## Background
Several model-aircraft brands need a digital hobby servo for the control surfaces of small flying wings. It lies on its side inside a thin wing and moves the surface through an arm and a pushrod. It competes in the middle of the market, so cost matters, but not above play and strength.

## Goals
- Stall torque of 0.31 N m from 4.8 to 6 V, which pulls a pushrod with 22 N on a 14 mm arm.
- Move a working load of 0.21 N m repeatedly, and hold it for minutes.
- 250 degrees/s without load at 4.8 V.
- 180 degrees of travel. Running into the end of travel at stall must do no damage.
- At most 1.5 degrees of free play at the arm.
- At most 24 g with arm, lead and plug.

## Constraints
- Wing depth: 15 mm, apart from the arm.
- Existing frames: opening 31 x 15 mm, with a notch for the lead at one end. Two 2 mm screws, 35.2 mm apart, hold the servo through standard rubber grommets with eyelets, made for 4.5 mm holes.
- Room: 23 mm behind the frame's face, 20 mm in front, 46 mm along it.
- Output: must take existing arms with 15 teeth on 3.9 mm and an M2 centre screw. The supplied arm takes 1 mm pushrod wire at 8, 11 and 14 mm.
- Receiver: three-way plug for 0.64 mm square pins at 2.54 mm, standard servo pulses. The motor may take 3.6 W at 6 V.
- Outdoors, -10 to 45 °C, with vibration, dust and belly landings. No immersion.
- Volume: 50,000 a year.
- Maker: a servo factory with machining, gear hobbing from module 0.3, presses, die casting, heat treatment, moulding of plastics, rubber and metal powder, coating and electronics assembly, and the trade's usual component suppliers.

**Design reasoning**

## What 0.31 N m asks of a 15 mm wing

At stall a 14 mm arm pulls with 0.314 / 0.014 = 22 N. That pull tips the output shaft, and the same torque loads the last gear mesh. The wing's 15 mm sets the largest wheel and the motor's diameter. Play matters as much as strength, because a loose surface can flutter.

The motor may take 3.6 W at 6 V, or 0.6 A. A brushed N20 motor, 12 mm round with flats 10 mm apart, fits the depth. It stalls at 3.5 mN m and 1 A, of which about 0.075 A covers its own friction. At 0.6 A it gives 3.5 x 0.525 / 0.925 = 1.99 mN m.

With a gear efficiency of 0.62, still to be tested, the ratio must be at least 0.31 / (0.00199 x 0.62) = 251. At 4.8 V the motor runs at about 11,200 rpm, so 250 degrees/s allows at most 11,200 x 6 / 250 = 269. I choose 258.

## Folding 258:1 into the wing

| Choice | Taken | Alternative | Why it loses |
|---|---|---|---|
| Stages | four | three | A 12 mm last wheel at module 0.3 gives 40:13. The other two stages then need 9.2:1 each: 82 teeth at module 0.2, or 16 mm |
| Gear axes | two pins, gears stacked | each gear on its own axis in a row | Centres add up to 25.2 mm. With half the motor and half the output wheel that is 36.6 mm, against 30.7 mm between the mounting holes |
| Gear material | steel | moulded plastic | About 220 MPa at the last pinion's roots, far above what plastic bears |
| Position sensor | potentiometer on the output axis | magnet and sensor chip | The shaft ends 12 mm above the board, so the chip would need a second board |

The motor stands upright at one end and the potentiometer under the output at the other. The board lies below both and the gears above. The output and motor axes are 13.2 mm apart.

The stages are 9:51 and 11:49 at module 0.2, 10:38 at 0.25 and 13:35 at 0.3. The first and third gears share a 1.2 mm pin. The second turns on a 1 mm pin in line with the motor. A hood over the motor pinion carries that pin, and the second gear's hollow hub covers the hood.

## Sixty newtons on the last tooth

The output wheel's pitch radius is 5.25 mm, so the last mesh carries 0.314 / 0.00525 = 60 N. Over 2.6 mm of face at module 0.3, with a form factor of 0.35, the root sees 60 / (2.6 x 0.3 x 0.35) = 220 MPa. I estimate 1,440 MPa of contact pressure, still to be tested, so the teeth are case-hardened to 58 HRC.

The mesh before it carries about 27 N. Both forces push the third gear the same way, so the long pin takes 87 N. It stands 2.0 mm deep in the deck and 2.8 mm in the roof.

Each steel pinion stands directly on its wheel or hub, which leaves no run-out for a hob, and our hobs begin at module 0.3. Metal injection moulding makes both toothings in one piece. The bores are then broached to 0.015 mm of play on their pins.

## Holding the output shaft straight

A 4 x 8 x 2 mm ball bearing in the roof and a 3 mm bronze bush in the deck stand 10.9 mm apart between centres. The hardest pull comes from the 8 mm hole: 0.314 / 0.008 = 39 N. With it and the tooth force in the same direction, the bearing takes 39 x 16.9 / 10.9 + 64 x 6 / 10.9 = 96 N. Its static rating is around 140 N. With the forces opposed, the bush takes about 50 N, or 6 MPa.

The third wheel overhangs the output wheel. The shaft's neck is therefore 4.3 mm, which lets that wheel drop past with 0.15 mm to spare. The bearing's wider shoulder and the stop lug stand on the side that never faces it.

The lug meets ribs in the top case 5 degrees beyond each end of the 180 degree travel. At stall it presses with 0.314 / 0.0046 = 68 N on 2.1 mm², or 32 MPa.

## Reading the angle without loading the sensor

A small coupler with crossed slots grips the shaft's tang and the potentiometer's flats. It takes up turning play but lets the two axes lie slightly apart. At least 0.35 mm stays free under the shaft's stem and tang, so no thrust reaches the sensor.

## Pieces, materials and processes

| Piece | Material | Process | What it asks of the shape |
|---|---|---|---|
| Bottom cover, middle case, top case | PBT-GF30 | injection moulding | 1.0 mm general walls, 0.5 degree draft |
| First, second and third gears | 16MnCr5 | metal injection moulding, broaching, case hardening | filleted roots, open bores |
| Output gear | 16MnCr5 | the same moulding, then tapping, hardening and grinding | stock on both journals |
| Coupler | acetal | injection moulding | one slot from each mould half |
| Horn | PA6-GF30 | injection moulding | flat underside as parting |
| Grommet | EPDM | rubber moulding | slot along the lead |
| Insulating pad, cushion | PET film, foam | die cutting | flat, self-adhesive |
| Control board | FR4 | etched, placed, reflowed | corners cut round the screws |
| Motor and its brass pinion, potentiometer, bearing, bush, pins, screws, lead and plug | various | bought | standard seats |

At 50,000 a year I expect the moulds to pay. PBT takes up little water, which keeps the gear centres steady outdoors. Aluminium would weigh about 1.8 times as much for the same case.

## Current, board and lead

The board limits the motor to 0.6 A. The 6 ohm winding then needs 3.6 V when cold, so cold stall torque is the same at 4.8 and 6 V. After 2 s at the limit the board falls back to 0.36 A.

Motor tags and sensor legs are soldered straight into the board, so no wire crosses a moving joint. The flat lead leaves through a grommet at the lower seam, where the closed case clamps it.

## Assembly and service

1. Press the bush into the deck. Fit the sensor with its coupler from below and screw it down. Glue in the motor.
2. Thread the lead through its grommet and solder it to the board. Place the board and solder its five joints.
3. Slide the first gear under the hood and set both pins. Drop in the second gear, the output gear and the third gear, then press on the bearing and grease the teeth.
4. Fit the top case, then the bottom cover with cushion and grommet. Drive four 1.4 x 24 mm screws from below.
5. Fit the horn and store neutral.

The horn changes from outside. Gears can be replaced once the horn, the top case and the output bearing are off; the first gear also needs its pin drawn. The motor is glued and soldered, so it is not a service part.

## Check against the brief

- **Stall torque, 0.31 N m:** to be tested. The sum gives 1.99 mN m x 258 x 0.62 = 0.318 N m; I rate it at 0.314.
- **Working load, 0.21 N m:** to be tested for heat and wear. Lifting takes about 0.4 A and 0.4² x 6 = 1.0 W in the winding, holding 0.23 A and 0.3 W.
- **Speed, 250 degrees/s:** to be tested. The motor allows 260 at 4.8 V before gear drag, or 255 with its own friction; the controller caps it at 250. If gear drag takes over 2%, motor or gears must run freer, since a lower ratio costs stall torque.
- **Travel, 180 degrees:** met; the stops lie 5 degrees beyond each end.
- **Running into the stops:** 32 MPa at stall; bending at the rib's root to be worked out, impact at speed to be tested.
- **Play, 1.5 degrees:** to be tested; I estimate about 1.
- **Mass, 24 g:** met, 21 g.
- **Wing depth, 15 mm:** met, 13.3 mm.
- **Frame opening, 31 x 15 mm:** met, 29.4 x 13.3 mm over the grommet.
- **Room at the frame:** met, 20.5 mm behind, 17.0 mm in front to the top of the horn screw, 41 mm along the tabs and 43.4 mm with the arm turned past the lead's end.
- **Mounting holes, spline, pushrod holes and plug:** met; 4.5 mm holes 35.2 mm apart, 15 teeth on 3.9 mm with M2, 1.2 mm holes at 8, 11 and 14 mm, three ways at 2.54 mm. Reading standard pulses is to be tested.
- **Motor power, 3.6 W:** met by the current limit, 0.6 A x 6 V = 3.6 W.
- **Dust, vibration, landings and temperature:** to be tested. Stepped lips hinder dust at the seams, but the gap round the shaft is open and nothing seals against water. If dust gets in there, the shaft needs a sealing ring.
- **Cost:** not costed; quotes for moulds and bought parts are needed before release.

The weak spots come from the small size and stay open. The case wall thins to about 0.85 mm beside the output wheel; if it cracks in the landing test, the case must grow within the 15 mm. A lasting jam may bring the winding to about 120 °C. It then needs 5 V for 0.6 A, so stall torque falls short at 4.8 V; the 0.36 A fallback must come down. A pushrod that pulls across the case rocks it on its two rubber mounts; how far must be worked out, and the buyer asked whether the frame can steady it.

design.py (build123d, millimetres) builds the pieces and their assembly, and ends with product, the parts list, where each made piece names the folder of its shop programs. Its other words: bodies: what moves as one, the first standing still; joins: how the copies of a body hold; joints: a tree, each at 0 in the pose drawn; couples: gears, screws, belts and cables; cables: drawn only; order: each copy with the way it comes from, and how far; show: about six seconds of the product at work; stands: false if it is held, hung or bolted down; mounted: what a wall, door or bench holds; yearly: how many are made in a year; spec: the ratings, loads, sizes and flows of such a product; drives: what moves each axis; tools: tool points with their payload. Part 1 of 2:

FILE: design.py
"""Digital metal-gear wing servo, 21 g, 4.8 to 6 V, 0.31 N m, lying on its side with its lead and plug."""
import functools
import math

from build123d import *


# The servo's own frame: X along the case, Y across it, Z from the bottom cover to the output.

# Case
CASE_L, CASE_T, CASE_R = 28.6, 13.3, 0.9  # at the lower seam
LOW_SEAM, HIGH_SEAM, ROOF = 7.0, 20.5, 31.0
WALL, DRAFT = 1.0, 0.5
EDGE_R, SEAM_BREAK = 0.3, 0.1
STEP_X = 0.3  # where the high roof ends
ARCH_R, ARCH_X, ARCH_Z = 60, -4, 29.2  # the low roof: its radius and crown
TAB_SPAN, TAB_T, TAB_R = 41.0, 1.7, 1.0
MOUNT_PITCH, MOUNT_D, MOUNT_SLOT = 35.2, 4.5, 1.8  # for RC servo grommets with eyelets and 2 mm screws
RECESS_R, RECESS_DEPTH = 1.7, 1.15  # the heads lie flush
DIMPLE_D, DIMPLE_DEPTH, GATE_D = 1.9, 0.2, 0.8
COLLAR_D, COLLAR_H, SHAFT_HOLE_D = 9.0, 0.5, 4.4  # round the output
DOME_D, LOW_DOME_Z = 4.4, 29.8  # the roof rises over each gear pin's socket
LIP_T, LIP_H, LIP_PLAY, REBATE_H = 0.5, 0.6, 0.05, 0.8  # stepped lips at both seams
SIDE_LIP_L, END_LIP_L = 19.0, 4.6
LEAD_IN = 0.2

# Case screws
SCREW_X, SCREW_Y = 12.5, 4.9
SCREW_HEAD_D, SCREW_HEAD_H = 2.7, 1.15
SCREW_D, SCREW_L, SCREW_POINT, SCREW_TIP_D = 1.4, 24, 1.1, 0.3  # 2.4 diameters of full thread in the top case
SCREW_HOLE_D, PILOT_D, PILOT_DEPTH, BOSS_R = 1.55, 1.2, 5.3, 1.7

# Gear train: module, teeth of the pinion and of its wheel, the pinion's shift (the wheel has its negative), and the backlash, which comes off the wheel; 258:1
STAGE_1 = (0.2, 9, 51, 0.4, 0.04)
STAGE_2 = (0.2, 11, 49, 0.4, 0.04)
STAGE_3 = (0.25, 10, 38, 0.4, 0.03)
STAGE_4 = (0.3, 13, 35, 0.4, 0.03)
PRESSURE_ANGLE, ROOT_FILLET = 20, 0.35  # the fillet in modules; all teeth and pins run greased
OUTPUT_X = -7.0
MIDDLE_X = OUTPUT_X + STAGE_4[0] * (STAGE_4[1] + STAGE_4[2]) / 2
MOTOR_X = MIDDLE_X + STAGE_1[0] * (STAGE_1[1] + STAGE_1[2]) / 2
TRAVEL, OVERTRAVEL = 180, 5

# Board and motor
BOARD_Z, BOARD_T, BOARD_PLAY = 1.7, 0.8, 0.2
LEDGE_R, LEDGE_Z = 2.5, 1.8  # the ledges back the screw recesses; the board's corners are cut round them
CUSHION_L, CUSHION_W, CUSHION_T, CUSHION_X, CUSHION_HOLE_D = 13, 9.4, 1.0, 2, 3  # foam, squeezed by 30% under the board
PAD_CORNER, PAD_T, PAD_R, PAD_TAG_D = 2.6, 0.1, 1, 1.5
MOTOR_D, MOTOR_FLATS, MOTOR_L, MOTOR_SHAFT_D, MOTOR_SHAFT_L = 12, 10, 15, 1.0, 3.7  # N20 size
MOTOR_BOSS_D, MOTOR_BOSS_H, ARMATURE_D, ARMATURE_L = 4.0, 0.5, 7.6, 8
BOSS_HOLE_D = 4.5  # the motor's rear boss stands in pad and board
TAG_X, TAG_W, TAG_T, TAG_L = 4.2, 0.8, 0.2, 1.2
TAG_HOLE_D, WIRE_HOLE_D, LEG_HOLE_D, WIRE_HOLE_PITCH = 1.1, 0.7, 0.8, 1.5
LEAD_HOLE_X = -8.8
MOTOR_Z = BOARD_Z + BOARD_T + PAD_T + MOTOR_L  # front face, on its seat under the deck

# Deck, hood and gear pins. Ground core pins hold the sockets' diameters to 0.005, and the moulds are tuned to hold their places to 0.02
DECK_Z, DECK_T = 19.5, 1.1
RIB_T, RIB_H, RIB_PITCH, SEAT_PLAY = 0.9, 6.0, 4.0, 0.03
HOOD_BORE, HOOD_D, HOOD_CEILING, HOOD_TOP = 3.0, 4.6, 21.6, 22.6
LONG_PIN_D, LONG_PIN_L, LONG_PIN_Z = 1.2, 12, 18.1  # 2.0 deep in the deck and 2.8 in the roof; 87 N at stall press these sockets with 15 and 19 MPa
SHORT_PIN_D, SHORT_PIN_L, SHORT_PIN_Z = 1.0, 6.8, 22.1  # 1.8 deep in the hood and 1.6 in the roof; 19 MPa at stall
PIN_BOSS_D, PIN_GRIP, PIN_SLIP, PIN_ROOM = 3.2, 0.01, 0.005, 0.2
THRUST_D = 1.8  # the roof's face over the second gear, which the third wheel passes
END_PLAY = 0.05  # inside the bought units

# Each compound gear is one piece of moulded, case-hardened steel, since this shop's hobs begin at module 0.3
# With teeth, bores and bearings as below, the horn has about 1 degree of play. At stall the last two meshes bear 1440 and 1350 MPa
# Where each gear begins, and the widths of its parts
BORE_PLAY, BORE_LEAD_IN = 0.015, 0.1  # the bores are cored true to the teeth and broached; hardening then moves them by 0.1%, about 0.001
GEAR_PLAY, GEAR_GAP, TIP_ROOM = 0.1, 0.4, 0.2  # at each end of a stack; between faces that pass, of which 0.2 is always left; round the tips
MOTOR_PINION_W, PINION_GRIP = 1.4, 0.01
FIRST_Z, FIRST_WHEEL_W, SECOND_WHEEL_W = 20.2, 0.8, 0.8
HUB_D, HUB_ROOM_D, HUB_ROOM_H = 6.6, 5.0, 2.6
THIRD_WHEEL_W, THIRD_PINION_W = 1.5, 3.1
FIRST_PINION_W = SECOND_WHEEL_W + 2 * GEAR_GAP
SECOND_Z = FIRST_Z + FIRST_WHEEL_W + GEAR_GAP
THIRD_Z = FIRST_Z + FIRST_WHEEL_W + FIRST_PINION_W
HUB_H = THIRD_Z + THIRD_PINION_W - GEAR_GAP - SECOND_Z
GEAR_TOP = THIRD_Z + THIRD_PINION_W + THIRD_WHEEL_W

# Output gear and its bearings
BUSH_BORE, BUSH_D, BUSH_L = 3, 5.02, 3  # ISO 2795, 5 r7 outside
BEARING_BORE, BEARING_D, BEARING_W = 4, 8, 2  # MR84
INNER_RING_D, OUTER_RING_BORE = 5.0, 7.0
BEARING_Z = ROOF - 1.1 - BEARING_W
BUSH_PLAY, BUSH_GRIP, BEARING_GRIP, BEARING_SLIP, SHAFT_PLAY = 0.015, 0.01, 0.003, 0.01, 0.15  # the bush's grip puts 16 MPa into its boss
STEM_L, WAIST_D, NECK_D = 3.05, 3.5, 4.3  # nothing above the wheel is thicker than the neck on the third gear's side, so that gear drops past
THRUST_Z = DECK_Z + SHAFT_PLAY
STEM_Z = THRUST_Z - STEM_L
TANG_D, TANG_L = 2.6, 1.8
OUTPUT_W = 2.6
NECK_Z = THIRD_Z + THIRD_PINION_W - GEAR_GAP
OUTPUT_Z = NECK_Z - OUTPUT_W
SHOULDER_W, LAND_D = 3.6, 3.95  # the bearing slides over the land to its journal
SPLINE_TEETH, SPLINE_D, SPLINE_ROOT_D, SPLINE_TIP_W, SPLINE_ROOT_W = 15, 3.9, 3.3, 0.2, 0.5  # RC micro servo spline, 15 teeth on 3.9
SPLINE_Z, SPLINE_L, SPLINE_GRIP, SPLINE_ROOM = 31.7, 3.0, 0.02, 0.03  # the horn grips each tooth by its flanks, and clears tip and root
SHAFT_TOP = SPLINE_Z + SPLINE_L
HORN_THREAD, HORN_THREAD_PITCH, HORN_THREAD_L, HORN_DRILL_L = 2, 0.4, 4.7, 5.8
STOP_REACH, STOP_T, STOP_H, STOP_RIB_T = 5.2, 1.6, 2.2, 1.6  # at stall the stop lug presses its rib with 68 N on 2.1 mm2

# Potentiometer and coupler
POT_W, POT_H, POT_PILOT_D, POT_PILOT_H = 8.0, 4.0, 4.0, 0.8
POT_SHAFT_D, POT_SHAFT_FLATS, POT_SHAFT_L = 1.8, 1.2, 2.8  # the output's tang is as thick as these flats
POT_LEG_Y, POT_LEG_W, POT_LEG_T = 3.7, 0.5, 0.25
EAR_X, EAR_W, EAR_T, POT_SCREW_L = 5.5, 3.0, 1.5, 6
KEY_PITCH, KEY_H, KEY_PLAY = 4.4, 2.5, 0.02  # four ribs clock the body within 0.5 degrees, and the ear lets it in one way only
COUPLER_D, COUPLER_SLOT_L, COUPLER_WEB, COUPLER_GRIP = 3.0, 1.8, 0.8, 0.05  # each springy jaw presses its flat with about 3 N
COUPLER_L = 2 * COUPLER_SLOT_L + COUPLER_WEB
COUPLER_ROOM = 0.35  # under stem and tang while the shaft rests on its bush, so that no thrust reaches the sensor
COUPLER_Z = STEM_Z - SHAFT_PLAY - COUPLER_ROOM - COUPLER_L
POT_Z = COUPLER_Z + COUPLER_SLOT_L - POT_SHAFT_L  # its face
POT_LEG_L = POT_Z - POT_H - (MOTOR_Z - MOTOR_L - TAG_L)  # the legs end level with the motor's tags

# Horn
HORN_HUB_D, HORN_SOCKET_L, HORN_FLOOR, HORN_ARM_T, HORN_TIP_D = 7.2, 2.8, 1.2, 2.0, 3.8
HORN_HOLES, HORN_HOLE_D, HORN_SCREW_HOLE_D = (8, 11, 14), 1.2, 2.2
HORN_SCREW_L, HORN_SCREW_HEAD_D, HORN_SCREW_HEAD_H = 5, 4.0, 1.6  # 1.9 diameters in the shaft

# Lead, grommet and plug
CORE_D = 1.2
NOTCH_W, NOTCH_H, FLANGE_RIM, FLANGE_T = 5.2, 2.8, 0.4, 0.8
GROMMET_SQUEEZE = 0.4  # a fifth of its rubber; the closed case clamps the lead through it
LEAD_Z = LOW_SEAM - NOTCH_H / 2
PLUG_L, PLUG_W, PLUG_T, PLUG_PITCH = 14.0, 7.9, 2.7, 2.54  # JR servo plug, for 0.64 square pins at 2.54
PLUG_BEVEL, PLUG_BEVEL_L, PLUG_TIP_R = 0.6, 8.8, 0.2
CONTACT_ROOM, CONTACT_W, CONTACT_L, CONTACT_Z = 1.9, 1.7, 10.6, 2.6
PLUG_ALONG, PLUG_ACROSS = Vector(0.21, 0.59, 0.78), Vector(-0.41, 0.77, -0.48)
PLUG = Plane((34.8, 14.3, 27.3), x_dir=PLUG_ALONG.cross(PLUG_ACROSS).cross(PLUG_ALONG), z_dir=PLUG_ALONG)
# The free lead in the product's frame: points of its middle core, and the way from the white core to the black one
LEAD_RUN = [
    ((-17.7, 4.1, 6.5), (-0.3, 0.5, -0.8)),
    ((-17.8, 0.3, 4.7), (-0.1, 0.4, -0.9)),
    ((-15.6, -3.1, 2.7), (-0.1, 0.6, -0.8)),
    ((-12.3, -3.6, 1.6), (-0.1, 0.8, -0.6)),
    ((-3.3, -3.2, 1.1), (0, 0.9, -0.4)),
    ((6.3, -3.3, 1.0), (0, 0.9, -0.3)),
    ((15.8, -2.7, 1.2), (-0.2, 0.9, -0.4)),
    ((20.9, -0.7, 2.4), (-0.2, 0.8, -0.5)),
    ((27.0, 3.8, 8.4), (0, 0.9, -0.5)),
    ((31.2, 7.4, 15.6), (0, 0.9, -0.4)),
    ((33.5, 10.3, 22.4), (-0.1, 0.9, -0.4)),
]

# Each gear pin: its place, size, and the mouth of its lower socket
PINS = [
    (MIDDLE_X, LONG_PIN_Z, LONG_PIN_D, LONG_PIN_L, FIRST_Z - GEAR_PLAY),
    (MOTOR_X, SHORT_PIN_Z, SHORT_PIN_D, SHORT_PIN_L, SECOND_Z + HUB_ROOM_H - GEAR_PLAY),
]
DECK_UNDER = DECK_Z - DECK_T
SLOPE = math.tan(math.radians(DRAFT))
TOP_INSET = (HIGH_SEAM - LOW_SEAM) * SLOPE  # the middle case narrows by its draft
BASE = (Align.CENTER, Align.CENTER, Align.MIN)
HANG = (Align.CENTER, Align.CENTER, Align.MAX)
SERVO = Location((0, 0, CASE_T / 2), (-90, 0, 0))  # the servo's frame in the product's


def level(z):
    return Plane.XY.offset(z)


def screw_places():
    return GridLocations(2 * SCREW_X, 2 * SCREW_Y, 2, 2)


def outline(inset=0.0):
    """The case in plan."""
    with BuildSketch() as plan:
        RectangleRounded(CASE_L - 2 * inset, CASE_T - 2 * inset, CASE_R - inset)
    return plan.sketch


def corners(radius):
    """The four corners of the case in plan, each rounded about its screw."""
    reach = 4
    with BuildSketch() as plan:
        with GridLocations(2 * (SCREW_X + reach), 2 * (SCREW_Y + reach), 2, 2):
            RectangleRounded(2 * (reach + radius), 2 * (reach + radius), radius)
    return plan.sketch


def room(inset=0.0, boss=BOSS_R):
    """The inside of the case in plan, between its walls and screw bosses."""
    with BuildSketch() as plan:
        Rectangle(CASE_L - 2 * (WALL + inset), CASE_T - 2 * (WALL + inset))
        add(corners(boss), mode=Mode.SUBTRACT)
    return plan.sketch


def lips(inset=0.0, play=0.0, ends=(-1, 1)):
    """The locating lips along the inner half of the walls; with play, the rebates that take them."""
    side_y, end_x = (size / 2 - inset - WALL + LIP_T / 2 for size in (CASE_T, CASE_L))
    with BuildSketch() as plan:
        with Locations((0, -side_y), (0, side_y)):
            Rectangle(SIDE_LIP_L + 2 * play, LIP_T + 2 * play)
        with Locations(*[(way * end_x, 0) for way in ends]):
            Rectangle(LIP_T + 2 * play, END_LIP_L + 2 * play)
    return plan.sketch


def tip_d(module, teeth, shift):
    return module * (teeth + 2 + 2 * shift)


def root_d(module, teeth, shift):
    return module * (teeth - 2.5 + 2 * shift)


def pinion_of(stage):
    return stage[0], stage[1], stage[3]


def wheel_of(stage):
    return stage[0], stage[2], -stage[3]


@functools.cache
def toothed(module, teeth, shift, backlash=0.0):
    """An involute spur outline with filleted roots, and one tooth on +X."""
    alpha, pitch_r = math.radians(PRESSURE_ANGLE), module * teeth / 2
    base_r, root_r, top_r = pitch_r * math.cos(alpha), root_d(module, teeth, shift) / 2, tip_d(module, teeth, shift) / 2
    involute = lambda a: math.tan(a) - a
    half_tooth = (module * (math.pi / 2 + 2 * shift * math.tan(alpha)) - backlash) / (2 * pitch_r) + involute(alpha)
    half = lambda r: half_tooth - involute(math.acos(min(1, base_r / r)))
    polar = lambda r, a: (r * math.cos(a), r * math.sin(a))
    radii = [root_r + (top_r - root_r) * k / 7 for k in range(8)]
    edges, pitch = [], 2 * math.pi / teeth
    for k in range(teeth):
        rise, fall = ([polar(r, k * pitch + way * half(r)) for r in radii] for way in (-1, 1))
        edges += [
            Edge.make_spline([Vector(p) for p in rise]),
            Edge.make_three_point_arc(rise[-1], polar(top_r, k * pitch), fall[-1]),
            Edge.make_spline([Vector(p) for p in reversed(fall)]),
            Edge.make_three_point_arc(fall[0], polar(root_r, (k + 0.5) * pitch), polar(root_r, (k + 1) * pitch - half(root_r))),
        ]
    sharp = Face(Wire(edges))
    return sharp.fillet_2d(ROOT_FILLET * module, [v for v in sharp.vertices() if math.hypot(v.X, v.Y) < radii[1]])


def wheel(stage):
    return toothed(*wheel_of(stage), backlash=stage[4])


def pinion(stage):
    return toothed(*pinion_of(stage))


def spline(grip=0.0, play=0.0):
    """The output's serration; with grip on the flanks and play at tip and root, the horn's socket."""
    root_r, tip_r = SPLINE_ROOT_D / 2, SPLINE_D / 2
    half = lambda r: (SPLINE_ROOT_W + (SPLINE_TIP_W - SPLINE_ROOT_W) * (r - root_r) / (tip_r - root_r) - grip) / 2
    flank = [(r, half(r)) for r in (root_r - SPLINE_ROOM, tip_r + 2 * SPLINE_ROOM)]
    with BuildSketch() as plan:
        Circle(root_r + play)
        with PolarLocations(0, SPLINE_TEETH):
            Polygon(*[(r, -y) for r, y in flank], *reversed(flank), align=None)
        Circle(tip_r + play, mode=Mode.INTERSECT)
    return plan.sketch


def bore(d, low, high):
    """A gear's bore along Z, with a lead-in at each end."""
    r, mouth = d / 2, d / 2 + BORE_LEAD_IN
    with BuildPart() as hole:
        with BuildSketch(Plane.XZ):
            Polygon((0, low), (mouth, low), (r, low + BORE_LEAD_IN), (r, high - BORE_LEAD_IN), (mouth, high), (0, high), align=None)
        revolve(axis=Axis.Z)
    return hole.part


def two_flats(d, flats):
    with BuildSketch() as plan:
        Circle(d / 2)
        Rectangle(d, flats, mode=Mode.INTERSECT)
    return plan.sketch


def arch(lower=0.0):
    """All that lies under the low roof."""
    with BuildPart() as drum:
        with BuildSketch(Plane.XZ):
            with Locations((ARCH_X, ARCH_Z - ARCH_R)):
                Circle(ARCH_R - lower)
        extrude(amount=CASE_T, both=True)
    return drum.part


@functools.cache
def bottom_cover_room():
    """The hollow of the bottom cover, with a ledge in each corner."""
    with BuildPart() as hollow:
        with BuildSketch(level(LOW_SEAM)):
            add(room())
        extrude(amount=LEDGE_Z - LOW_SEAM, taper=DRAFT)
        with BuildSketch(level(LEDGE_Z)):
            add(room((LOW_SEAM - LEDGE_Z) * SLOPE, LEDGE_R))
        extrude(amount=WALL - LEDGE_Z)
        fillet(hollow.edges().group_by(Axis.Z)[0], EDGE_R)
    return hollow.part


@functools.cache
def make_bottom_cover():
    with BuildPart() as cover:
        with BuildSketch(level(LOW_SEAM)):
            add(outline())
        extrude(amount=-LOW_SEAM, taper=DRAFT)
        add(bottom_cover_room(), mode=Mode.SUBTRACT)
        # Recesses for the screw heads, whose rims are rounded with the cover's edge, and the screw holes
        with BuildSketch():
            add(corners(RECESS_R))
        extrude(amount=RECESS_DEPTH, mode=Mode.SUBTRACT)
        fillet(cover.edges().group_by(Axis.Z)[0], EDGE_R)
        with screw_places():
            Cylinder(SCREW_HOLE_D / 2, LOW_SEAM, align=BASE, mode=Mode.SUBTRACT)
        # The dimple round the gate's stub
        Cone(DIMPLE_D / 2, DIMPLE_D / 2 - DIMPLE_DEPTH, DIMPLE_DEPTH, align=BASE, mode=Mode.SUBTRACT)
        Cone(GATE_D / 2, GATE_D / 2 + DIMPLE_DEPTH / 2, DIMPLE_DEPTH, align=BASE)
        # Lips
        with BuildSketch(level(LOW_SEAM)):
            add(lips(ends=(1,)))
        extrude(amount=LIP_H, taper=5)
        # Notch for the grommet
        with Locations((-CASE_L / 2, 0, LOW_SEAM)):
            Box(3 * WALL, NOTCH_W, NOTCH_H, align=HANG, mode=Mode.SUBTRACT)
    return cover.part


@functools.cache
def middle_case_room():
    """The hollow under the deck, which takes motor and potentiometer."""
    with BuildPart() as hollow:
        with BuildSketch(level(LOW_SEAM)):
            add(room())
        extrude(amount=DECK_UNDER - LOW_SEAM, taper=DRAFT)
    return hollow.part


def pocket(x, z, width, depth):
    """The room of a unit that goes in from below between ribs and stops at z, with its draft and lead-in."""
    half, mouth = width / 2, width / 2 + depth * SLOPE
    side = [(half, z), (mouth, z - depth + 2 * LEAD_IN), (mouth + LEAD_IN, z - depth)]
    with BuildPart() as way:
        with BuildSketch(Plane.YZ.offset(x)):
            Polygon(*[(-y, at_z) for y, at_z in side], *reversed(side), align=None)
        extrude(amount=POT_W / 2, both=True)
    return way.part


@functools.cache
def make_middle_case():
    rib_reach = CASE_T / 2 - WALL / 2
    with BuildPart() as case:
        with BuildSketch(level(LOW_SEAM)):
            add(outline())
        extrude(amount=HIGH_SEAM - LOW_SEAM, taper=DRAFT)
        chamfer(case.edges().filter_by(Plane.XY), SEAM_BREAK)
        add(middle_case_room(), mode=Mode.SUBTRACT)
        with BuildSketch(level(DECK_Z)):
            add(room(TOP_INSET))
        extrude(amount=HIGH_SEAM - DECK_Z, mode=Mode.SUBTRACT)
        # Rebates below, lips above
        with BuildSketch(level(LOW_SEAM)):
            add(lips(play=LIP_PLAY, ends=(1,)))
        extrude(amount=REBATE_H, mode=Mode.SUBTRACT)
        with BuildSketch(level(HIGH_SEAM)):
            add(lips(TOP_INSET))
        extrude(amount=LIP_H, taper=5)
        # Screw holes, cored from both ends
        waist = (LOW_SEAM + HIGH_SEAM) / 2
        for seam in (LOW_SEAM, HIGH_SEAM):
            with BuildSketch(level(seam)):
                with screw_places():
                    Circle(SCREW_HOLE_D / 2 + abs(waist - seam) * SLOPE)
            extrude(amount=waist - seam, taper=DRAFT, mode=Mode.SUBTRACT)
        # The motor's seat, and the long pin's boss beside it
        with BuildSketch(level(DECK_UNDER)):
            with Locations((MOTOR_X, 0)):
                Circle(MOTOR_BOSS_D / 2 + WALL)
            with Locations((MIDDLE_X, 0)):
                Circle(PIN_BOSS_D / 2)
        extrude(amount=MOTOR_Z - DECK_UNDER)
        # Ribs that take the motor's face and flats
        with BuildSketch(level(DECK_UNDER)):
            with Locations((MOTOR_X, 0)):
                with GridLocations(RIB_PITCH, 1, 2, 1):
                    Rectangle(RIB_T, 2 * rib_reach)
        extrude(amount=MOTOR_Z - RIB_H - DECK_UNDER, taper=DRAFT)
        add(pocket(MOTOR_X, MOTOR_Z, MOTOR_FLATS + 2 * SEAT_PLAY, RIB_H), mode=Mode.SUBTRACT)
        # Ribs that take the potentiometer's face and sides
        with BuildSketch(level(DECK_UNDER)):
            with Locations((OUTPUT_X, 0)):
                with GridLocations(KEY_PITCH, 1, 2, 1):
                    Rectangle(RIB_T, 2 * rib_reach)
        extrude(amount=POT_Z - KEY_H - DECK_UNDER, taper=DRAFT)
        add(pocket(OUTPUT_X, POT_Z, POT_W + 2 * KEY_PLAY, KEY_H), mode=Mode.SUBTRACT)
        # Partition, tube for bush and coupler, and between them the boss of the potentiometer's screw
        with BuildSketch(level(DECK_UNDER)):
            with Locations((MOTOR_X - MOTOR_D / 2 - SEAT_PLAY - RIB_T / 2, 0)):
                Rectangle(RIB_T, 2 * rib_reach)
        extrude(amount=POT_Z - DECK_UNDER, taper=DRAFT)
        with BuildSketch(level(DECK_UNDER)):
            with Locations((OUTPUT_X, 0)):
                Circle(BUSH_D / 2 + WALL)
        extrude(amount=POT_Z - DECK_UNDER, taper=DRAFT)
        with BuildSketch(level(DECK_UNDER)):
            with Locations((OUTPUT_X + EAR_X / 2, 0)):
                SlotCenterToCenter(EAR_X, EAR_W)
        extrude(amount=POT_Z - DECK_UNDER, taper=DRAFT)
        with Locations((OUTPUT_X, 0, DECK_Z)):
            CounterBoreHole(POT_PILOT_D / 2 + SEAT_PLAY, (BUSH_D - BUSH_GRIP) / 2, BUSH_L, DECK_Z - POT_Z)
            Cone(BUSH_D / 2 - LEAD_IN, BUSH_D / 2 + LEAD_IN, 2 * LEAD_IN, align=HANG, mode=Mode.SUBTRACT)
        with Locations((OUTPUT_X + EAR_X, 0, POT_Z)):
            Cylinder(PILOT_D / 2, PILOT_DEPTH, align=BASE, mode=Mode.SUBTRACT)
            Cone(PILOT_D / 2 + LEAD_IN, PILOT_D / 2, LEAD_IN, align=BASE, mode=Mode.SUBTRACT)
        # Thrust pad round the long pin
        with Locations((MIDDLE_X, 0, DECK_Z)):
            Cylinder(PIN_BOSS_D / 2, FIRST_Z - GEAR_PLAY - DECK_Z, align=BASE)
        # Hood over the motor pinion, open toward the first wheel; it carries the short pin
        with BuildSketch(level(DECK_Z)):
            with Locations((MOTOR_X, 0)):
                Circle(HOOD_D / 2)
                Rectangle(HOOD_D, HOOD_D, align=(Align.MAX, Align.CENTER), mode=Mode.SUBTRACT)
        extrude(amount=HOOD_TOP - DECK_Z)
        with Locations((MOTOR_X, 0, HOOD_CEILING)):
            Cylinder(HOOD_BORE / 2, SECOND_Z + HUB_ROOM_H - GEAR_PLAY - HOOD_CEILING, align=BASE)
        with Locations((MOTOR_X, 0, MOTOR_Z)):
            Cylinder(HOOD_BORE / 2, HOOD_CEILING - MOTOR_Z, align=BASE, mode=Mode.SUBTRACT)
            Cylinder(MOTOR_BOSS_D / 2 + SEAT_PLAY / 2, MOTOR_BOSS_H + 0.1, align=BASE, mode=Mode.SUBTRACT)
        # Lower sockets of the two gear pins
        for x, z, d, length, mouth in PINS:
            with Locations((x, 0, mouth)):
                CounterSinkHole((d - PIN_GRIP) / 2, d / 2 + LEAD_IN, mouth - z, 90)
    return case.part


@functools.cache
def top_case_room():
    """The hollow of the top case: under the low roof, and up to the bearing's seat."""
    with BuildPart() as hollow:
        with BuildSketch(level(HIGH_SEAM)):
            add(room(TOP_INSET))
        extrude(amount=BEARING_Z - HIGH_SEAM, taper=DRAFT)
        add(arch(WALL), mode=Mode.INTERSECT)
        with BuildSketch(level(HIGH_SEAM)):
            add(room(TOP_INSET))
            with Locations((ARCH_X, 0)):
                Rectangle(CASE_L, CASE_T, align=(Align.MIN, Align.CENTER), mode=Mode.SUBTRACT)
        extrude(amount=BEARING_Z - HIGH_SEAM, taper=DRAFT)
        # Two pockets core the roof beside the seat
        with Locations((STEP_X - 2.2, 0, BEARING_Z - WALL)):
            with GridLocations(1, 8.2, 1, 2):
                Cylinder(1.1, ROOF - BEARING_Z, align=BASE)
        # The side walls give way a little to the output wheel, and the low roof to the second gear's pinion
        with BuildSketch(level(NECK_Z + GEAR_GAP)):
            with Locations((OUTPUT_X, 0)):
                Circle(tip_d(*wheel_of(STAGE_4)) / 2 + TIP_ROOM)
                Rectangle(BUSH_D, CASE_T, mode=Mode.INTERSECT)
        extrude(amount=HIGH_SEAM - NECK_Z - GEAR_GAP, taper=-DRAFT)
        with Locations((MOTOR_X, 0, GEAR_TOP + GEAR_GAP)):
            Cylinder(tip_d(*pinion_of(STAGE_3)) / 2 + TIP_ROOM, THIRD_WHEEL_W, align=HANG)
    return hollow.part


def stop_ribs():
    """Two ribs in plan, from the side walls in to the bearing's way; the stop lug meets each with its flat side."""
    reach = BEARING_D / 2 + SEAT_PLAY
    with BuildSketch() as plan:
        for way in (-1, 1):
            with Locations(Location((OUTPUT_X, 0), 180 - way * (TRAVEL / 2 + OVERTRAVEL))):
                with Locations((reach, -way * (STOP_T + STOP_RIB_T) / 2)):
                    Rectangle(CASE_T / 2 - WALL / 2 - reach, STOP_RIB_T, align=(Align.MIN, Align.CENTER))
    return plan.sketch


@functools.cache
def make_top_case():
    half_l, width = CASE_L / 2 - TOP_INSET, CASE_T - 2 * TOP_INSET
    with BuildPart() as high:
        with BuildSketch(level(HIGH_SEAM)):
            with Locations(((STEP_X - half_l) / 2, 0)):
                RectangleRounded(STEP_X + half_l, width, CASE_R - TOP_INSET)
        extrude(amount=ROOF - HIGH_SEAM, taper=DRAFT)
        fillet(high.edges().group_by(Axis.Z)[-1], EDGE_R)
    with BuildPart() as low:
        with BuildSketch(level(HIGH_SEAM)):
            with Locations(((ARCH_X + half_l) / 2, 0)):
                RectangleRounded(half_l - ARCH_X, width, CASE_R - TOP_INSET)
        extrude(amount=ROOF - HIGH_SEAM, taper=DRAFT)
        add(arch(), mode=Mode.INTERSECT)
        fillet(low.faces().sort_by(Axis.Z)[-1].edges(), EDGE_R)
    with BuildPart() as case:
        add(high.part)
        add(low.part)
        # Mounting tabs with their slotted holes
        with BuildSketch(level(HIGH_SEAM)):
            RectangleRounded(TAB_SPAN, width, TAB_R)
        extrude(amount=TAB_T, taper=DRAFT)
        with BuildSketch(level(HIGH_SEAM)):
            with GridLocations(MOUNT_PITCH, 1, 2, 1):
                Circle(MOUNT_D / 2)
            with GridLocations(TAB_SPAN, 1, 2, 1):
                Rectangle(TAB_SPAN - MOUNT_PITCH, MOUNT_SLOT)
        extrude(amount=TAB_T, mode=Mode.SUBTRACT)
        # Collar round the output
        with Locations((OUTPUT_X, 0, ROOF)):
            Cone(COLLAR_D / 2, COLLAR_D / 2 - COLLAR_H, COLLAR_H, align=BASE)
        # Domes over the gear pins
        for x, top in ((MIDDLE_X, ROOF), (MOTOR_X, LOW_DOME_Z)):
            with BuildPart():
                with BuildSketch(level(GEAR_TOP)):
                    with Locations((x, 0)):
                        Circle(DOME_D / 2)
                dome = extrude(amount=top - GEAR_TOP, taper=2)
                fillet(dome.edges().group_by(Axis.Z)[-1], EDGE_R)
        add(top_case_room(), mode=Mode.SUBTRACT)
        # Rebates and pilot holes
        with BuildSketch(level(HIGH_SEAM)):
            add(lips(TOP_INSET, LIP_PLAY))
        extrude(amount=REBATE_H, mode=Mode.SUBTRACT)
        with Locations((0, 0, HIGH_SEAM)):
            with screw_places():
                Cylinder(PILOT_D / 2, PILOT_DEPTH, align=BASE, mode=Mode.SUBTRACT)
                Cone(PILOT_D / 2 + LEAD_IN, PILOT_D / 2, LEAD_IN, align=BASE, mode=Mode.SUBTRACT)
        # Bearing seat, whose shoulder touches the outer ring only
        with Locations((OUTPUT_X, 0, BEARING_Z)):
            Cylinder((BEARING_D + BEARING_SLIP) / 2, BEARING_W, align=BASE, mode=Mode.SUBTRACT)
            Cone(BEARING_D / 2 + LEAD_IN / 2, BEARING_D / 2, 2 * LEAD_IN, align=BASE, mode=Mode.SUBTRACT)
            Cylinder(OUTER_RING_BORE / 2, BEARING_W + 0.2, align=BASE, mode=Mode.SUBTRACT)
            Cylinder(SHAFT_HOLE_D / 2, ROOF + COLLAR_H - BEARING_Z, align=BASE, mode=Mode.SUBTRACT)
        # Stop ribs
        with BuildSketch(level(BEARING_Z)):
            add(stop_ribs())
        extrude(amount=NECK_Z + GEAR_GAP - BEARING_Z)
        # Thrust faces and upper sockets of the two gear pins
        for (x, z, d, length, _), boss_d in zip(PINS, (PIN_BOSS_D, THRUST_D)):
            with Locations((x, 0, GEAR_TOP + GEAR_PLAY)):
                Cylinder(boss_d / 2, WALL, align=BASE)
                Cylinder((d + PIN_SLIP) / 2, z + length + PIN_ROOM - GEAR_TOP - GEAR_PLAY, align=BASE, mode=Mode.SUBTRACT)
                Cone(d / 2 + LEAD_IN, d / 2, LEAD_IN, align=BASE, mode=Mode.SUBTRACT)
    return case.part


@functools.cache
def make_first_gear(stock=0.0):
    """With stock in its bore a gear is the blank, before the broach."""
    with BuildPart() as gear:
        extrude(wheel(STAGE_1), amount=FIRST_WHEEL_W)
        extrude(level(FIRST_WHEEL_W) * pinion(STAGE_2), amount=FIRST_PINION_W)
        add(bore(LONG_PIN_D + BORE_PLAY - 2 * stock, 0, FIRST_WHEEL_W + FIRST_PINION_W), mode=Mode.SUBTRACT)
    return gear.part


@functools.cache
def make_second_gear(stock=0.0):
    with BuildPart() as gear:
        extrude(wheel(STAGE_2), amount=SECOND_WHEEL_W)
        # The tall hub is hollow, and covers the hood
        with BuildSketch(level(SECOND_WHEEL_W)):
            Circle(HUB_D / 2)
        extrude(amount=HUB_H - SECOND_WHEEL_W, taper=1)
        fillet(gear.edges().group_by(Axis.Z)[-1], EDGE_R)
        with BuildSketch():
            Circle(HUB_ROOM_D / 2)
        extrude(amount=HUB_ROOM_H, taper=1, mode=Mode.SUBTRACT)
        extrude(level(HUB_H) * pinion(STAGE_3), amount=GEAR_TOP - SECOND_Z - HUB_H)
        add(bore(SHORT_PIN_D + BORE_PLAY - 2 * stock, HUB_ROOM_H, GEAR_TOP - SECOND_Z), mode=Mode.SUBTRACT)
    return gear.part


@functools.cache
def make_third_gear(stock=0.0):
    with BuildPart() as gear:
        extrude(wheel(STAGE_3), amount=THIRD_WHEEL_W)
        extrude(level(THIRD_WHEEL_W) * pinion(STAGE_4), amount=THIRD_PINION_W)
        add(bore(LONG_PIN_D + BORE_PLAY - 2 * stock, 0, THIRD_WHEEL_W + THIRD_PINION_W), mode=Mode.SUBTRACT)
    return gear.part


@functools.cache
def make_output_gear(stock=0.0):
    """Wheel, shaft and stop lug in one piece, at the heights that it has in the servo. With stock on its journals it is the blank, without thread."""
    stem_r, journal_r = (BUSH_BORE - BUSH_PLAY) / 2 + stock, (BEARING_BORE + BEARING_GRIP) / 2 + stock
    with BuildPart() as gear:
        with BuildSketch(Plane.XZ):
            with BuildLine():
                Polyline(
                    (0, STEM_Z),
                    (stem_r - LEAD_IN / 2, STEM_Z),
                    (stem_r, STEM_Z + LEAD_IN),
                    (stem_r, THRUST_Z),
                    (WAIST_D / 2, THRUST_Z),
                    (WAIST_D / 2, OUTPUT_Z),
                    (NECK_D / 2, OUTPUT_Z),
                    (NECK_D / 2, BEARING_Z),
                    (journal_r, BEARING_Z),
                    (journal_r, BEARING_Z + BEARING_W),
                    (LAND_D / 2, BEARING_Z + BEARING_W + 2 * LEAD_IN),
                    (LAND_D / 2, SPLINE_Z),
                    (0, SPLINE_Z),
                    close=True,
                )
            make_face()
        revolve(axis=Axis.Z)
        extrude(level(OUTPUT_Z) * wheel(STAGE_4), amount=OUTPUT_W)
        with BuildSketch(level(SPLINE_Z)):
            add(spline())
        extrude(amount=SPLINE_L)
        # Tang for the coupler
        with BuildSketch(level(STEM_Z)):
            add(two_flats(TANG_D, POT_SHAFT_FLATS), rotation=90)
        extrude(amount=-TANG_L)
        chamfer(gear.edges().group_by(Axis.Z)[0], LEAD_IN)
        # The stop lug, and a wider shoulder for the bearing, stand on the side that never faces the third wheel
        with BuildSketch(level(NECK_Z)):
            Rectangle(STOP_T, STOP_REACH, align=(Align.CENTER, Align.MAX))
        extrude(amount=STOP_H)
        with BuildSketch(level(NECK_Z)):
            Circle(INNER_RING_D / 2)
            Rectangle(SHOULDER_W, INNER_RING_D, align=(Align.CENTER, Align.MAX), mode=Mode.INTERSECT)
        extrude(amount=BEARING_Z - NECK_Z)
        if not stock:
            # Thread for the horn screw
            with Locations((0, 0, SHAFT_TOP)):
                Hole(HORN_THREAD / 2, HORN_THREAD_L)
                Hole((HORN_THREAD - HORN_THREAD_PITCH) / 2, HORN_DRILL_L)
    return gear.part


@functools.cache
def make_coupler():
    """Two crossed slots grip the potentiometer's flats and the output's tang. Each slides along its slot, so no side load reaches the sensor."""
    half = (POT_SHAFT_FLATS - COUPLER_GRIP) / 2
    side = [(half + LEAD_IN, 0), (half, 1.5 * LEAD_IN), (half, COUPLER_SLOT_L)]
    with BuildPart() as coupler:
        Cylinder(COUPLER_D / 2, COUPLER_L, align=BASE)
        for end in (Plane.YZ, Plane((0, 0, COUPLER_L), x_dir=(1, 0, 0), z_dir=(0, 1, 0))):
            with BuildSketch(end):
                Polygon(*side, *[(-y, z) for y, z in reversed(side)], align=None)
            extrude(amount=COUPLER_D, both=True, mode=Mode.SUBTRACT)
    return coupler.part


@functools.cache
def make_horn():
    """The floor of its socket lies on z = 0."""
    with BuildPart() as horn:
        with BuildSketch(level(HORN_FLOOR - HORN_ARM_T)):
            Circle(HORN_HUB_D / 2)
            with BuildLine():
                tangent = math.degrees(math.asin((HORN_HUB_D - HORN_TIP_D) / 2 / HORN_HOLES[-1]))
                hub, tip = (Vector(0, d / 2).rotate(Axis.Z, -tangent) for d in (HORN_HUB_D, HORN_TIP_D))
                Polyline((hub.X, hub.Y), (HORN_HOLES[-1] + tip.X, tip.Y), (HORN_HOLES[-1] + tip.X, -tip.Y), (hub.X, -hub.Y), close=True)
            make_face()
            with Locations((HORN_HOLES[-1], 0)):
                Circle(HORN_TIP_D / 2)
        extrude(amount=HORN_ARM_T, taper=1)
        fillet(horn.edges().group_by(Axis.Z)[-1], EDGE_R)
        with BuildSketch(level(HORN_FLOOR - HORN_ARM_T)):
            Circle(HORN_HUB_D / 2)
        extrude(amount=HORN_ARM_T - HORN_FLOOR - HORN_SOCKET_L, taper=1)
        extrude(spline(SPLINE_GRIP, SPLINE_ROOM), amount=-HORN_SOCKET_L, mode=Mode.SUBTRACT)
        with Locations((0, 0, -HORN_SOCKET_L)):
            Cone(SPLINE_D / 2 + 0.1, SPLINE_D / 2 - 0.5, 0.4, align=BASE, mode=Mode.SUBTRACT)
        Hole(HORN_SCREW_HOLE_D / 2)
        with Locations(*[(x, 0) for x in HORN_HOLES]):
            Hole(HORN_HOLE_D / 2)
    return horn.part


def lead_slot():
    with BuildSketch() as plan:
        SlotOverall(3 * CORE_D, CORE_D)
    return plan.sketch


@functools.cache
def make_grommet():
    """As moulded, taller than its notch. The lead runs along z, and the case wall lies between z = 0 and z = WALL."""
    with BuildPart() as grommet:
        Box(NOTCH_W, NOTCH_H + GROMMET_SQUEEZE, WALL, align=BASE)
        for z, way in ((0, -1), (WALL, 1)):
            with BuildSketch(level(z)):
                RectangleRounded(NOTCH_W + 2 * FLANGE_RIM, NOTCH_H + GROMMET_SQUEEZE + 2 * FLANGE_RIM, 0.5)
            extrude(amount=way * FLANGE_T)
        extrude(lead_slot(), amount=2 * WALL, both=True, mode=Mode.SUBTRACT)
    return grommet.part


def board_outline():
    with BuildSketch() as plan:
        add(room(BOARD_PLAY, LEDGE_R + BOARD_PLAY))
    return plan.sketch


LEAD_HOLES = [(LEAD_HOLE_X, k * WIRE_HOLE_PITCH) for k in (-1, 0, 1)]  # pulse, plus, ground
SENSOR_HOLES = [(OUTPUT_X + k * WIRE_HOLE_PITCH, POT_LEG_Y) for k in (-1, 0, 1)]  # ground, wiper, 5 V
TAG_HOLES = [(MOTOR_X + way * TAG_X, 0) for way in (-1, 1)]


@functools.cache
def make_control_board():
    with BuildPart() as board:
        extrude(board_outline(), amount=BOARD_T)
        with Locations(*LEAD_HOLES):
            Hole(WIRE_HOLE_D / 2)
        with Locations(*SENSOR_HOLES):
            Hole(LEG_HOLE_D / 2)
        with Locations(*TAG_HOLES):
            Hole(TAG_HOLE_D / 2)
        with Locations((MOTOR_X, 0)):
            Hole(BOSS_HOLE_D / 2)
    return board.part


@functools.cache
def make_insulating_pad():
    """It covers the motor's rear face."""
    with BuildPart() as pad:
        with BuildSketch() as plan:
            Rectangle(MOTOR_D, MOTOR_FLATS)
            chamfer(plan.vertices(), PAD_CORNER)
            fillet(plan.vertices(), PAD_R)
            Circle(BOSS_HOLE_D / 2, mode=Mode.SUBTRACT)
            with GridLocations(2 * TAG_X, 1, 2, 1):
                Circle(PAD_TAG_D / 2, mode=Mode.SUBTRACT)
        extrude(amount=PAD_T)
    return pad.part


@functools.cache
def make_cushion():
    """At its free thickness. It holds board and motor up against the deck; its hole clears a tag."""
    with BuildPart() as cushion:
        with BuildSketch():
            RectangleRounded(CUSHION_L, CUSHION_W, PAD_R)
            with Locations((TAG_HOLES[0][0] - CUSHION_X, 0)):
                Circle(CUSHION_HOLE_D / 2, mode=Mode.SUBTRACT)
        extrude(amount=CUSHION_T)
    return cushion.part


# Bought parts


def make_motor_can():
    """The front face lies on z = 0."""
    with BuildPart() as can:
        extrude(two_flats(MOTOR_D, MOTOR_FLATS), amount=-MOTOR_L)
        fillet(can.edges().group_by(Axis.Z)[-1], 0.4)
        with Locations((0, 0, -MOTOR_L / 2)):
            Cylinder(MOTOR_BOSS_D / 2, MOTOR_L + 2 * MOTOR_BOSS_H)
        with Locations((0, 0, -MOTOR_L)):
            with GridLocations(2 * TAG_X, 1, 2, 1):
                Box(TAG_T, TAG_W, TAG_L, align=HANG)
        with Locations((0, 0, MOTOR_BOSS_H)):
            Hole(MOTOR_SHAFT_D / 2 + 0.02, MOTOR_L + MOTOR_BOSS_H)
        # The armature's room between the magnets
        with Locations((0, 0, -1)):
            Cylinder(ARMATURE_D / 2 + 0.2, MOTOR_L - 2.5, align=HANG, mode=Mode.SUBTRACT)
    return can.part


def make_motor_rotor():
    with BuildPart() as shaft:
        with Locations((0, 0, MOTOR_SHAFT_L)):
            Cylinder(MOTOR_SHAFT_D / 2, MOTOR_SHAFT_L + MOTOR_L - END_PLAY, align=HANG)
        chamfer(shaft.edges().group_by(Axis.Z)[-1], 0.1)
        # Armature, and commutator with its thrust collars
        with Locations((0, 0, -2)):
            Cylinder(ARMATURE_D / 2, ARMATURE_L, align=HANG)
        with Locations((0, 0, -1 - END_PLAY)):
            Cylinder(MOTOR_SHAFT_D, MOTOR_L - 2.5 - 2 * END_PLAY, align=HANG)
    return shaft.part


def make_motor_pinion():
    with BuildPart() as gear:
        extrude(pinion(STAGE_1), amount=MOTOR_PINION_W)
        Hole((MOTOR_SHAFT_D - PINION_GRIP) / 2)
    return gear.part


def make_potentiometer():
    """Its face lies on z = 0."""
    with BuildPart() as body:
        with BuildSketch():
            RectangleRounded(POT_W, POT_W, 1)
        extrude(amount=-POT_H)
        chamfer(body.edges().group_by(Axis.Z)[-1], LEAD_IN)
        Cylinder(POT_PILOT_D / 2, POT_PILOT_H, align=BASE)
        chamfer(body.edges().group_by(Axis.Z)[-1], LEAD_IN)
        # Fixing ear, and three legs that reach the board
        with BuildSketch():
            with Locations((EAR_X / 2, 0)):
                SlotCenterToCenter(EAR_X, EAR_W)
            with Locations((EAR_X, 0)):
                Circle(SCREW_HOLE_D / 2, mode=Mode.SUBTRACT)
        extrude(amount=-EAR_T)
        with Locations((0, POT_LEG_Y, -POT_H)):
            with GridLocations(WIRE_HOLE_PITCH, 1, 3, 1):
                Box(POT_LEG_W, POT_LEG_T, POT_LEG_L, align=HANG)
        with Locations((0, 0, POT_PILOT_H)):
            Hole(POT_SHAFT_D / 2 + 0.02, POT_H)
    return body.part


def make_potentiometer_shaft():
    with BuildPart() as shaft:
        with Locations((0, 0, POT_PILOT_H)):
            Cylinder(POT_SHAFT_D / 2, POT_H - END_PLAY, align=HANG)
        with BuildSketch(level(POT_PILOT_H)):
            add(two_flats(POT_SHAFT_D, POT_SHAFT_FLATS))
        extrude(amount=POT_SHAFT_L - POT_PILOT_H)
        chamfer(shaft.edges().group_by(Axis.Z)[-1], 0.15)
    return shaft.part


def ring(inside, d, width, edge):
    with BuildPart() as part:
        Cylinder(d / 2, width, align=BASE)
        Hole(inside / 2)
        chamfer(part.edges().filter_by(GeomType.CIRCLE), edge)
    return part.part


def make_bearing_inner_ring():
    return ring(BEARING_BORE, INNER_RING_D, BEARING_W, 0.08)


def make_bearing_outer_ring():
    with BuildPart() as part:
        add(ring(OUTER_RING_BORE, BEARING_D, BEARING_W, 0.08))
        # The room of balls and cage
        with Locations((0, 0, BEARING_W / 2)):
            Cylinder(OUTER_RING_BORE / 2 + 0.1, BEARING_W - 0.6)
            Hole(INNER_RING_D / 2 + 0.02)
    return part.part


def make_bush():
    return ring(BUSH_BORE, BUSH_D, BUSH_L, 0.1)


def gear_pin(d, length):
    with BuildPart() as pin:
        Cylinder(d / 2, length, align=BASE)
        chamfer(pin.edges().filter_by(GeomType.CIRCLE), 0.1)
    return pin.part


def make_long_pin():
    return gear_pin(LONG_PIN_D, LONG_PIN_L)


def make_short_pin():
    return gear_pin(SHORT_PIN_D, SHORT_PIN_L)


def pan_screw(d, length, head_d, head_h, point, end_d):
    """A pan head with a cross recess; the head bears on z = 0."""
    with BuildPart() as screw:
        Cylinder(head_d / 2, head_h, align=BASE)
        fillet(screw.edges().group_by(Axis.Z)[-1], 0.5 * head_h)
        Cylinder(d / 2, length - point, align=HANG)
        with Locations((0, 0, point - length)):
            Cone(end_d / 2, d / 2, point, align=HANG)
        for wing in (Plane.XZ, Plane.YZ):
            with BuildSketch(wing):
                with Locations((0, head_h)):
                    Trapezoid(0.6 * head_d, 0.7 * head_h, 55, align=(Align.CENTER, Align.MIN), rotation=180)
            extrude(amount=0.07 * head_d, both=True, mode=Mode.SUBTRACT)
    return screw.part


@functools.cache
def make_case_screw():
    return pan_screw(SCREW_D, SCREW_L, SCREW_HEAD_D, SCREW_HEAD_H, SCREW_POINT, SCREW_TIP_D)


def make_sensor_screw():
    return pan_screw(SCREW_D, POT_SCREW_L, SCREW_HEAD_D, SCREW_HEAD_H, SCREW_POINT, SCREW_TIP_D)


def make_horn_screw():
    return pan_screw(HORN_THREAD, HORN_SCREW_L, HORN_SCREW_HEAD_D, HORN_SCREW_HEAD_H, 0.25, 1.5)


def make_plug_housing():
    """The lead enters at z = 0."""
    ways = lambda: GridLocations(PLUG_PITCH, 1, 3, 1)
    with BuildPart() as housing:
        Box(PLUG_W, PLUG_T, PLUG_L, align=BASE)
        fillet(housing.edges().group_by(Axis.Z)[-1], PLUG_TIP_R)
        # Two bevelled edges key the plug
        with BuildSketch(level(PLUG_L)):
            with Locations((-PLUG_W / 2, PLUG_T / 2), (PLUG_W / 2, PLUG_T / 2)):
                RegularPolygon(PLUG_BEVEL, 4)
        extrude(amount=-PLUG_BEVEL_L, mode=Mode.SUBTRACT)
        with ways():
            Box(CONTACT_ROOM, CONTACT_ROOM, CONTACT_Z + CONTACT_L, align=BASE, mode=Mode.SUBTRACT)
        # Mouths for the pins, and windows behind the latches
        with BuildSketch(level(PLUG_L)):
            with ways():
                Rectangle(1.3, 1.3)
        extrude(amount=CONTACT_Z + CONTACT_L - PLUG_L, taper=15, mode=Mode.SUBTRACT)
        with Locations((0, -PLUG_T / 2, PLUG_L - 5.5)):
            with ways():
                Box(1.5, PLUG_T - CONTACT_ROOM, 2.6, mode=Mode.SUBTRACT)
    return housing.part


@functools.cache
def make_plug_contact():
    """A crimp barrel at z = 0, then the square socket."""
    barrel_l = 4.6
    with BuildPart() as contact:
        Cylinder(CONTACT_W / 2 - 0.1, barrel_l, align=BASE)
        with Locations((0, 0, barrel_l)):
            Box(CONTACT_W, CONTACT_W, CONTACT_L - barrel_l, align=BASE)
        with Locations((0, 0, CONTACT_L)):
            Box(0.7, 0.7, CONTACT_L - barrel_l - 0.5, align=HANG, mode=Mode.SUBTRACT)
    return contact.part


# Each gear is turned so that its teeth stand in the gaps of the next
def meshed(turn, teeth, mate_teeth, toward):
    """The turn of a gear's mate, which lies in the direction toward (0 or 180 degrees)."""
    return toward + 180 + 180 / mate_teeth - (turn - toward) * teeth / mate_teeth


THIRD_TURN = meshed(0, STAGE_4[2], STAGE_4[1], 0)
SECOND_TURN = meshed(THIRD_TURN, STAGE_3[2], STAGE_3[1], 0)
FIRST_TURN = meshed(SECOND_TURN, STAGE_2[2], STAGE_2[1], 180)
MOTOR_TURN = meshed(FIRST_TURN, STAGE_1[2], STAGE_1[1], 0)


def at(x, y, z, turn=0, flip=False):
    """A place in the servo's frame."""
    return SERVO * Location((x, y, z), (0, 0, turn)) * Rotation(180 * flip, 0, 0)


def point(x, y, z):
    return list(at(x, y, z).position)

if __name__ == "__main__":
    assembly = Compound(children=[
        at(0, 0, 0) * make_middle_case(),  # Middle case-1
        at(0, 0, 0) * make_top_case(),  # Top case-1
        at(0, 0, 0) * make_bottom_cover(),  # Bottom cover-1
        *[at(x, y, RECESS_DEPTH, 20, flip=True) * make_case_screw() for x in (-SCREW_X, SCREW_X) for y in (-SCREW_Y, SCREW_Y)],  # Case screw
        at(MOTOR_X, 0, MOTOR_Z) * make_motor_can(),  # Motor can-1
        at(MOTOR_X, 0, MOTOR_Z) * make_motor_rotor(),  # Motor rotor-1
        at(MOTOR_X, 0, MOTOR_Z + MOTOR_SHAFT_L - MOTOR_PINION_W, MOTOR_TURN) * make_motor_pinion(),  # Motor pinion-1
        at(MIDDLE_X, 0, FIRST_Z, FIRST_TURN) * make_first_gear(),  # First gear-1
        at(MOTOR_X, 0, SECOND_Z, SECOND_TURN) * make_second_gear(),  # Second gear-1
        at(MIDDLE_X, 0, GEAR_TOP, THIRD_TURN, flip=True) * make_third_gear(),  # Third gear-1
        at(OUTPUT_X, 0, 0) * make_output_gear(),  # Output gear-1
        at(MIDDLE_X, 0, LONG_PIN_Z) * make_long_pin(),  # Long pin-1
        at(MOTOR_X, 0, SHORT_PIN_Z) * make_short_pin(),  # Short pin-1
        at(OUTPUT_X, 0, DECK_Z - BUSH_L) * make_bush(),  # Bush-1
        at(OUTPUT_X, 0, BEARING_Z) * make_bearing_inner_ring(),  # Bearing inner ring-1
        at(OUTPUT_X, 0, BEARING_Z) * make_bearing_outer_ring(),  # Bearing outer ring-1
        at(OUTPUT_X, 0, POT_Z) * make_potentiometer(),  # Potentiometer-1
        at(OUTPUT_X, 0, POT_Z) * make_potentiometer_shaft(),  # Potentiometer shaft-1
        at(OUTPUT_X, 0, COUPLER_Z) * make_coupler(),  # Coupler-1
        at(OUTPUT_X + EAR_X, 0, POT_Z - EAR_T, flip=True) * make_sensor_screw(),  # Sensor screw-1
        at(0, 0, BOARD_Z) * make_control_board(),  # Control board-1
        at(MOTOR_X, 0, BOARD_Z + BOARD_T) * make_insulating_pad(),  # Insulating pad-1
        at(CUSHION_X, 0, WALL) * make_cushion(),  # Cushion-1
        SERVO * Plane((-CASE_L / 2, 0, LEAD_Z), x_dir=(0, 1, 0), z_dir=(1, 0, 0)).location * make_grommet(),  # Grommet-1
        at(OUTPUT_X, 0, SHAFT_TOP) * make_horn(),  # Horn-1
        at(OUTPUT_X, 0, SHAFT_TOP + HORN_FLOOR) * make_horn_screw(),  # Horn screw-1
        PLUG.location * make_plug_housing(),  # Plug housing-1
        *[PLUG.location * Location((k * PLUG_PITCH, 0, CONTACT_Z)) * make_plug_contact() for k in (-1, 0, 1)],  # Plug contact
    ])


def lead_core(k, colour):
    """One core of the ribbon, from its hole in the board through the grommet to its contact; k is -1, 0 or 1."""
    wall_x = -CASE_L / 2
    fixed = [
        (point(*LEAD_HOLES[k + 1], BOARD_Z + BOARD_T), (-0.15, 1, 0)),
        (point(wall_x + WALL + FLANGE_T, k * CORE_D, LEAD_Z), (-1, 0, 0)),
        (point(wall_x - FLANGE_T + 0.3, k * CORE_D, LEAD_Z), (-1, 0, 0)),
    ]
    plug = [(list(PLUG.from_local_coords((k * PLUG_PITCH, 0, z))), PLUG.z_dir) for z in (0, CONTACT_Z)]
    run = [Vector(fixed[-1][0]), *(Vector(p) + Vector(across).normalized() * k * CORE_D for p, across in LEAD_RUN), Vector(plug[0][0])]
    free = [(list(b), ((b - a).normalized() + (c - b).normalized()).normalized()) for a, b, c in zip(run, run[1:], run[2:])]
    return {"d": CORE_D, "finish": f"{colour} plastic", "through": [["case", p, list(way)] for p, way in fixed + free + plug]}


UP, DOWN = [0, 1, 0], [0, -1, 0]  # the servo's Z in the product's frame
CASE = {"material": "PBT-GF30", "finish": "#2b2e2d plastic"}
STEEL = {"material": "case-hardening steel 16MnCr5", "finish": "steel"}
MOTOR = "brushed DC motor N20, 12 x 10 x 15, shaft 1, rare-earth magnets, 6 V, 14000 rpm, stall 3.5 mN m at 1 A"
POT = "servo potentiometer 8 mm with fixing ear and long legs, 5k linear, 220 deg, shaft 1.8 with two flats"
BEARING = "ball bearing MR84, 4 x 8 x 2"
JR_PLUG = "JR servo plug, 3 ways at 2.54, crimp contacts 3 A"


def axis_of(name, body, x, z, **more):
    return {"name": name, "type": "hinge", "on": "case", "moves": body, "at": point(x, 0, z), "axis": DOWN, **more}


def mesh(follows, drive, stage, pinion_copy, wheel_copy):
    return {"follows": follows, "drive": drive, "ratio": -stage[2] / stage[1], "between": [pinion_copy, wheel_copy]}


product = {
    "name": "Digital metal-gear wing servo",
    "yearly": 50000,
    "pieces": {
        "Bottom cover": {"folder": "bottom_cover", **CASE},
        "Middle case": {"folder": "middle_case", **CASE},
        "Top case": {"folder": "top_case", **CASE},
        "First gear": {"folder": "first_gear", **STEEL},
        "Second gear": {"folder": "second_gear", **STEEL},
        "Third gear": {"folder": "third_gear", **STEEL},
        "Output gear": {"folder": "output_gear", **STEEL, "finish": "blackened steel"},
        "Coupler": {"folder": "coupler", "material": "acetal (POM)", "finish": "white plastic"},
        "Horn": {"folder": "horn", "material": "PA6-GF30", "finish": "black plastic"},
        "Grommet": {"folder": "grommet", "material": "rubber EPDM", "finish": "black rubber"},
        "Control board": {"folder": "control_board", "material": "FR4", "finish": "green plastic"},
        "Insulating pad": {"folder": "insulating_pad", "material": "PET", "finish": "yellow plastic"},
        "Cushion": {"folder": "cushion", "material": "foam", "finish": "dark grey plastic"},
        "Case screw": {"bought": f"TAPPING {SCREW_D}x{SCREW_L}", "finish": "blackened steel"},
        "Sensor screw": {"bought": f"TAPPING {SCREW_D}x{POT_SCREW_L}", "finish": "blackened steel"},
        "Horn screw": {"bought": f"ISO7045 M{HORN_THREAD}x{HORN_SCREW_L}", "finish": "blackened steel"},  # bought with a locking patch on its thread, which the name can't say
        "Motor can": {"bought": MOTOR, "material": "steel", "finish": "zinc steel", "grams": 4.2},
        "Motor rotor": {"bought": MOTOR, "material": "steel", "finish": "steel", "grams": 1.4},
        "Motor pinion": {"bought": "brass motor pinion, module 0.2, 9 teeth, shifted, press fit on a 1 mm shaft", "material": "brass", "finish": "brass", "grams": 0.03},
        "Potentiometer": {"bought": POT, "material": "PBT", "finish": "green plastic", "grams": 0.5},
        "Potentiometer shaft": {"bought": POT, "material": "brass", "finish": "brass", "grams": 0.1},
        "Bearing inner ring": {"bought": BEARING, "material": "bearing steel", "finish": "steel", "grams": 0.1},
        "Bearing outer ring": {"bought": BEARING, "material": "bearing steel", "finish": "steel", "grams": 0.2},
        "Bush": {"bought": "sintered bronze bush 3 x 5 x 3, ISO 2795", "material": "sintered bronze, oil-soaked", "finish": "bronze", "grams": 0.25},
        "Long pin": {"bought": "hardened dowel pin 1.2 x 12, ground", "material": "hardened steel, 60 HRC", "finish": "ground steel", "grams": 0.11},
        "Short pin": {"bought": "needle roller 1 x 6.8, hardened and ground, DIN 5402", "material": "hardened steel, 60 HRC", "finish": "ground steel", "grams": 0.04},
        "Plug housing": {"bought": JR_PLUG, "material": "PA6", "finish": "#1e2122 plastic", "grams": 0.2},
        "Plug contact": {"bought": JR_PLUG, "material": "phosphor bronze", "finish": "gold", "grams": 0.07},
    },
    "bodies": {
        "case": ["Middle case-1"],
        "output": ["Output gear-1", "Bearing inner ring-1", "Coupler-1", "Potentiometer shaft-1", "Horn-1", "Horn screw-1"],
        "third gear": ["Third gear-1"],
        "second gear": ["Second gear-1"],
        "first gear": ["First gear-1"],
        "rotor": ["Motor rotor-1", "Motor pinion-1"],
    },
    "joins": [
        ["Motor pinion-1", "Motor rotor-1", "press"],
        ["Bearing inner ring-1", "Output gear-1", "press"],
        # Bush and pins are light push fits; the shaft's shoulder and the top case keep them in
        ["Bush-1", "Middle case-1", "press"],
        ["Long pin-1", "Middle case-1", "press"],
        ["Short pin-1", "Middle case-1", "press"],
        ["Motor can-1", "Middle case-1", "glue"],
        # Pad and cushion are cut from self-adhesive stock
        ["Insulating pad-1", "Control board-1", "glue"],
        ["Cushion-1", "Bottom cover-1", "glue"],
        ["Motor can-1", "Control board-1", "solder"],
        ["Potentiometer-1", "Control board-1", "solder"],
    ],
    "joints": [
        axis_of("output", "output", OUTPUT_X, BEARING_Z, range=[0, TRAVEL]),  # the controller's range; the stop lug meets its ribs 5 degrees beyond each end
        axis_of("third gear", "third gear", MIDDLE_X, THIRD_Z + THIRD_PINION_W),
        axis_of("second gear", "second gear", MOTOR_X, SECOND_Z + HUB_H),
        axis_of("first gear", "first gear", MIDDLE_X, FIRST_Z + FIRST_WHEEL_W),
        axis_of("rotor", "rotor", MOTOR_X, MOTOR_Z),
    ],
    "couples": [
        mesh("third gear", "output", STAGE_4, "Third gear-1", "Output gear-1"),
        mesh("second gear", "third gear", STAGE_3, "Second gear-1", "Third gear-1"),
        mesh("first gear", "second gear", STAGE_2, "First gear-1", "Second gear-1"),
        mesh("rotor", "first gear", STAGE_1, "Motor pinion-1", "First gear-1"),
    ],
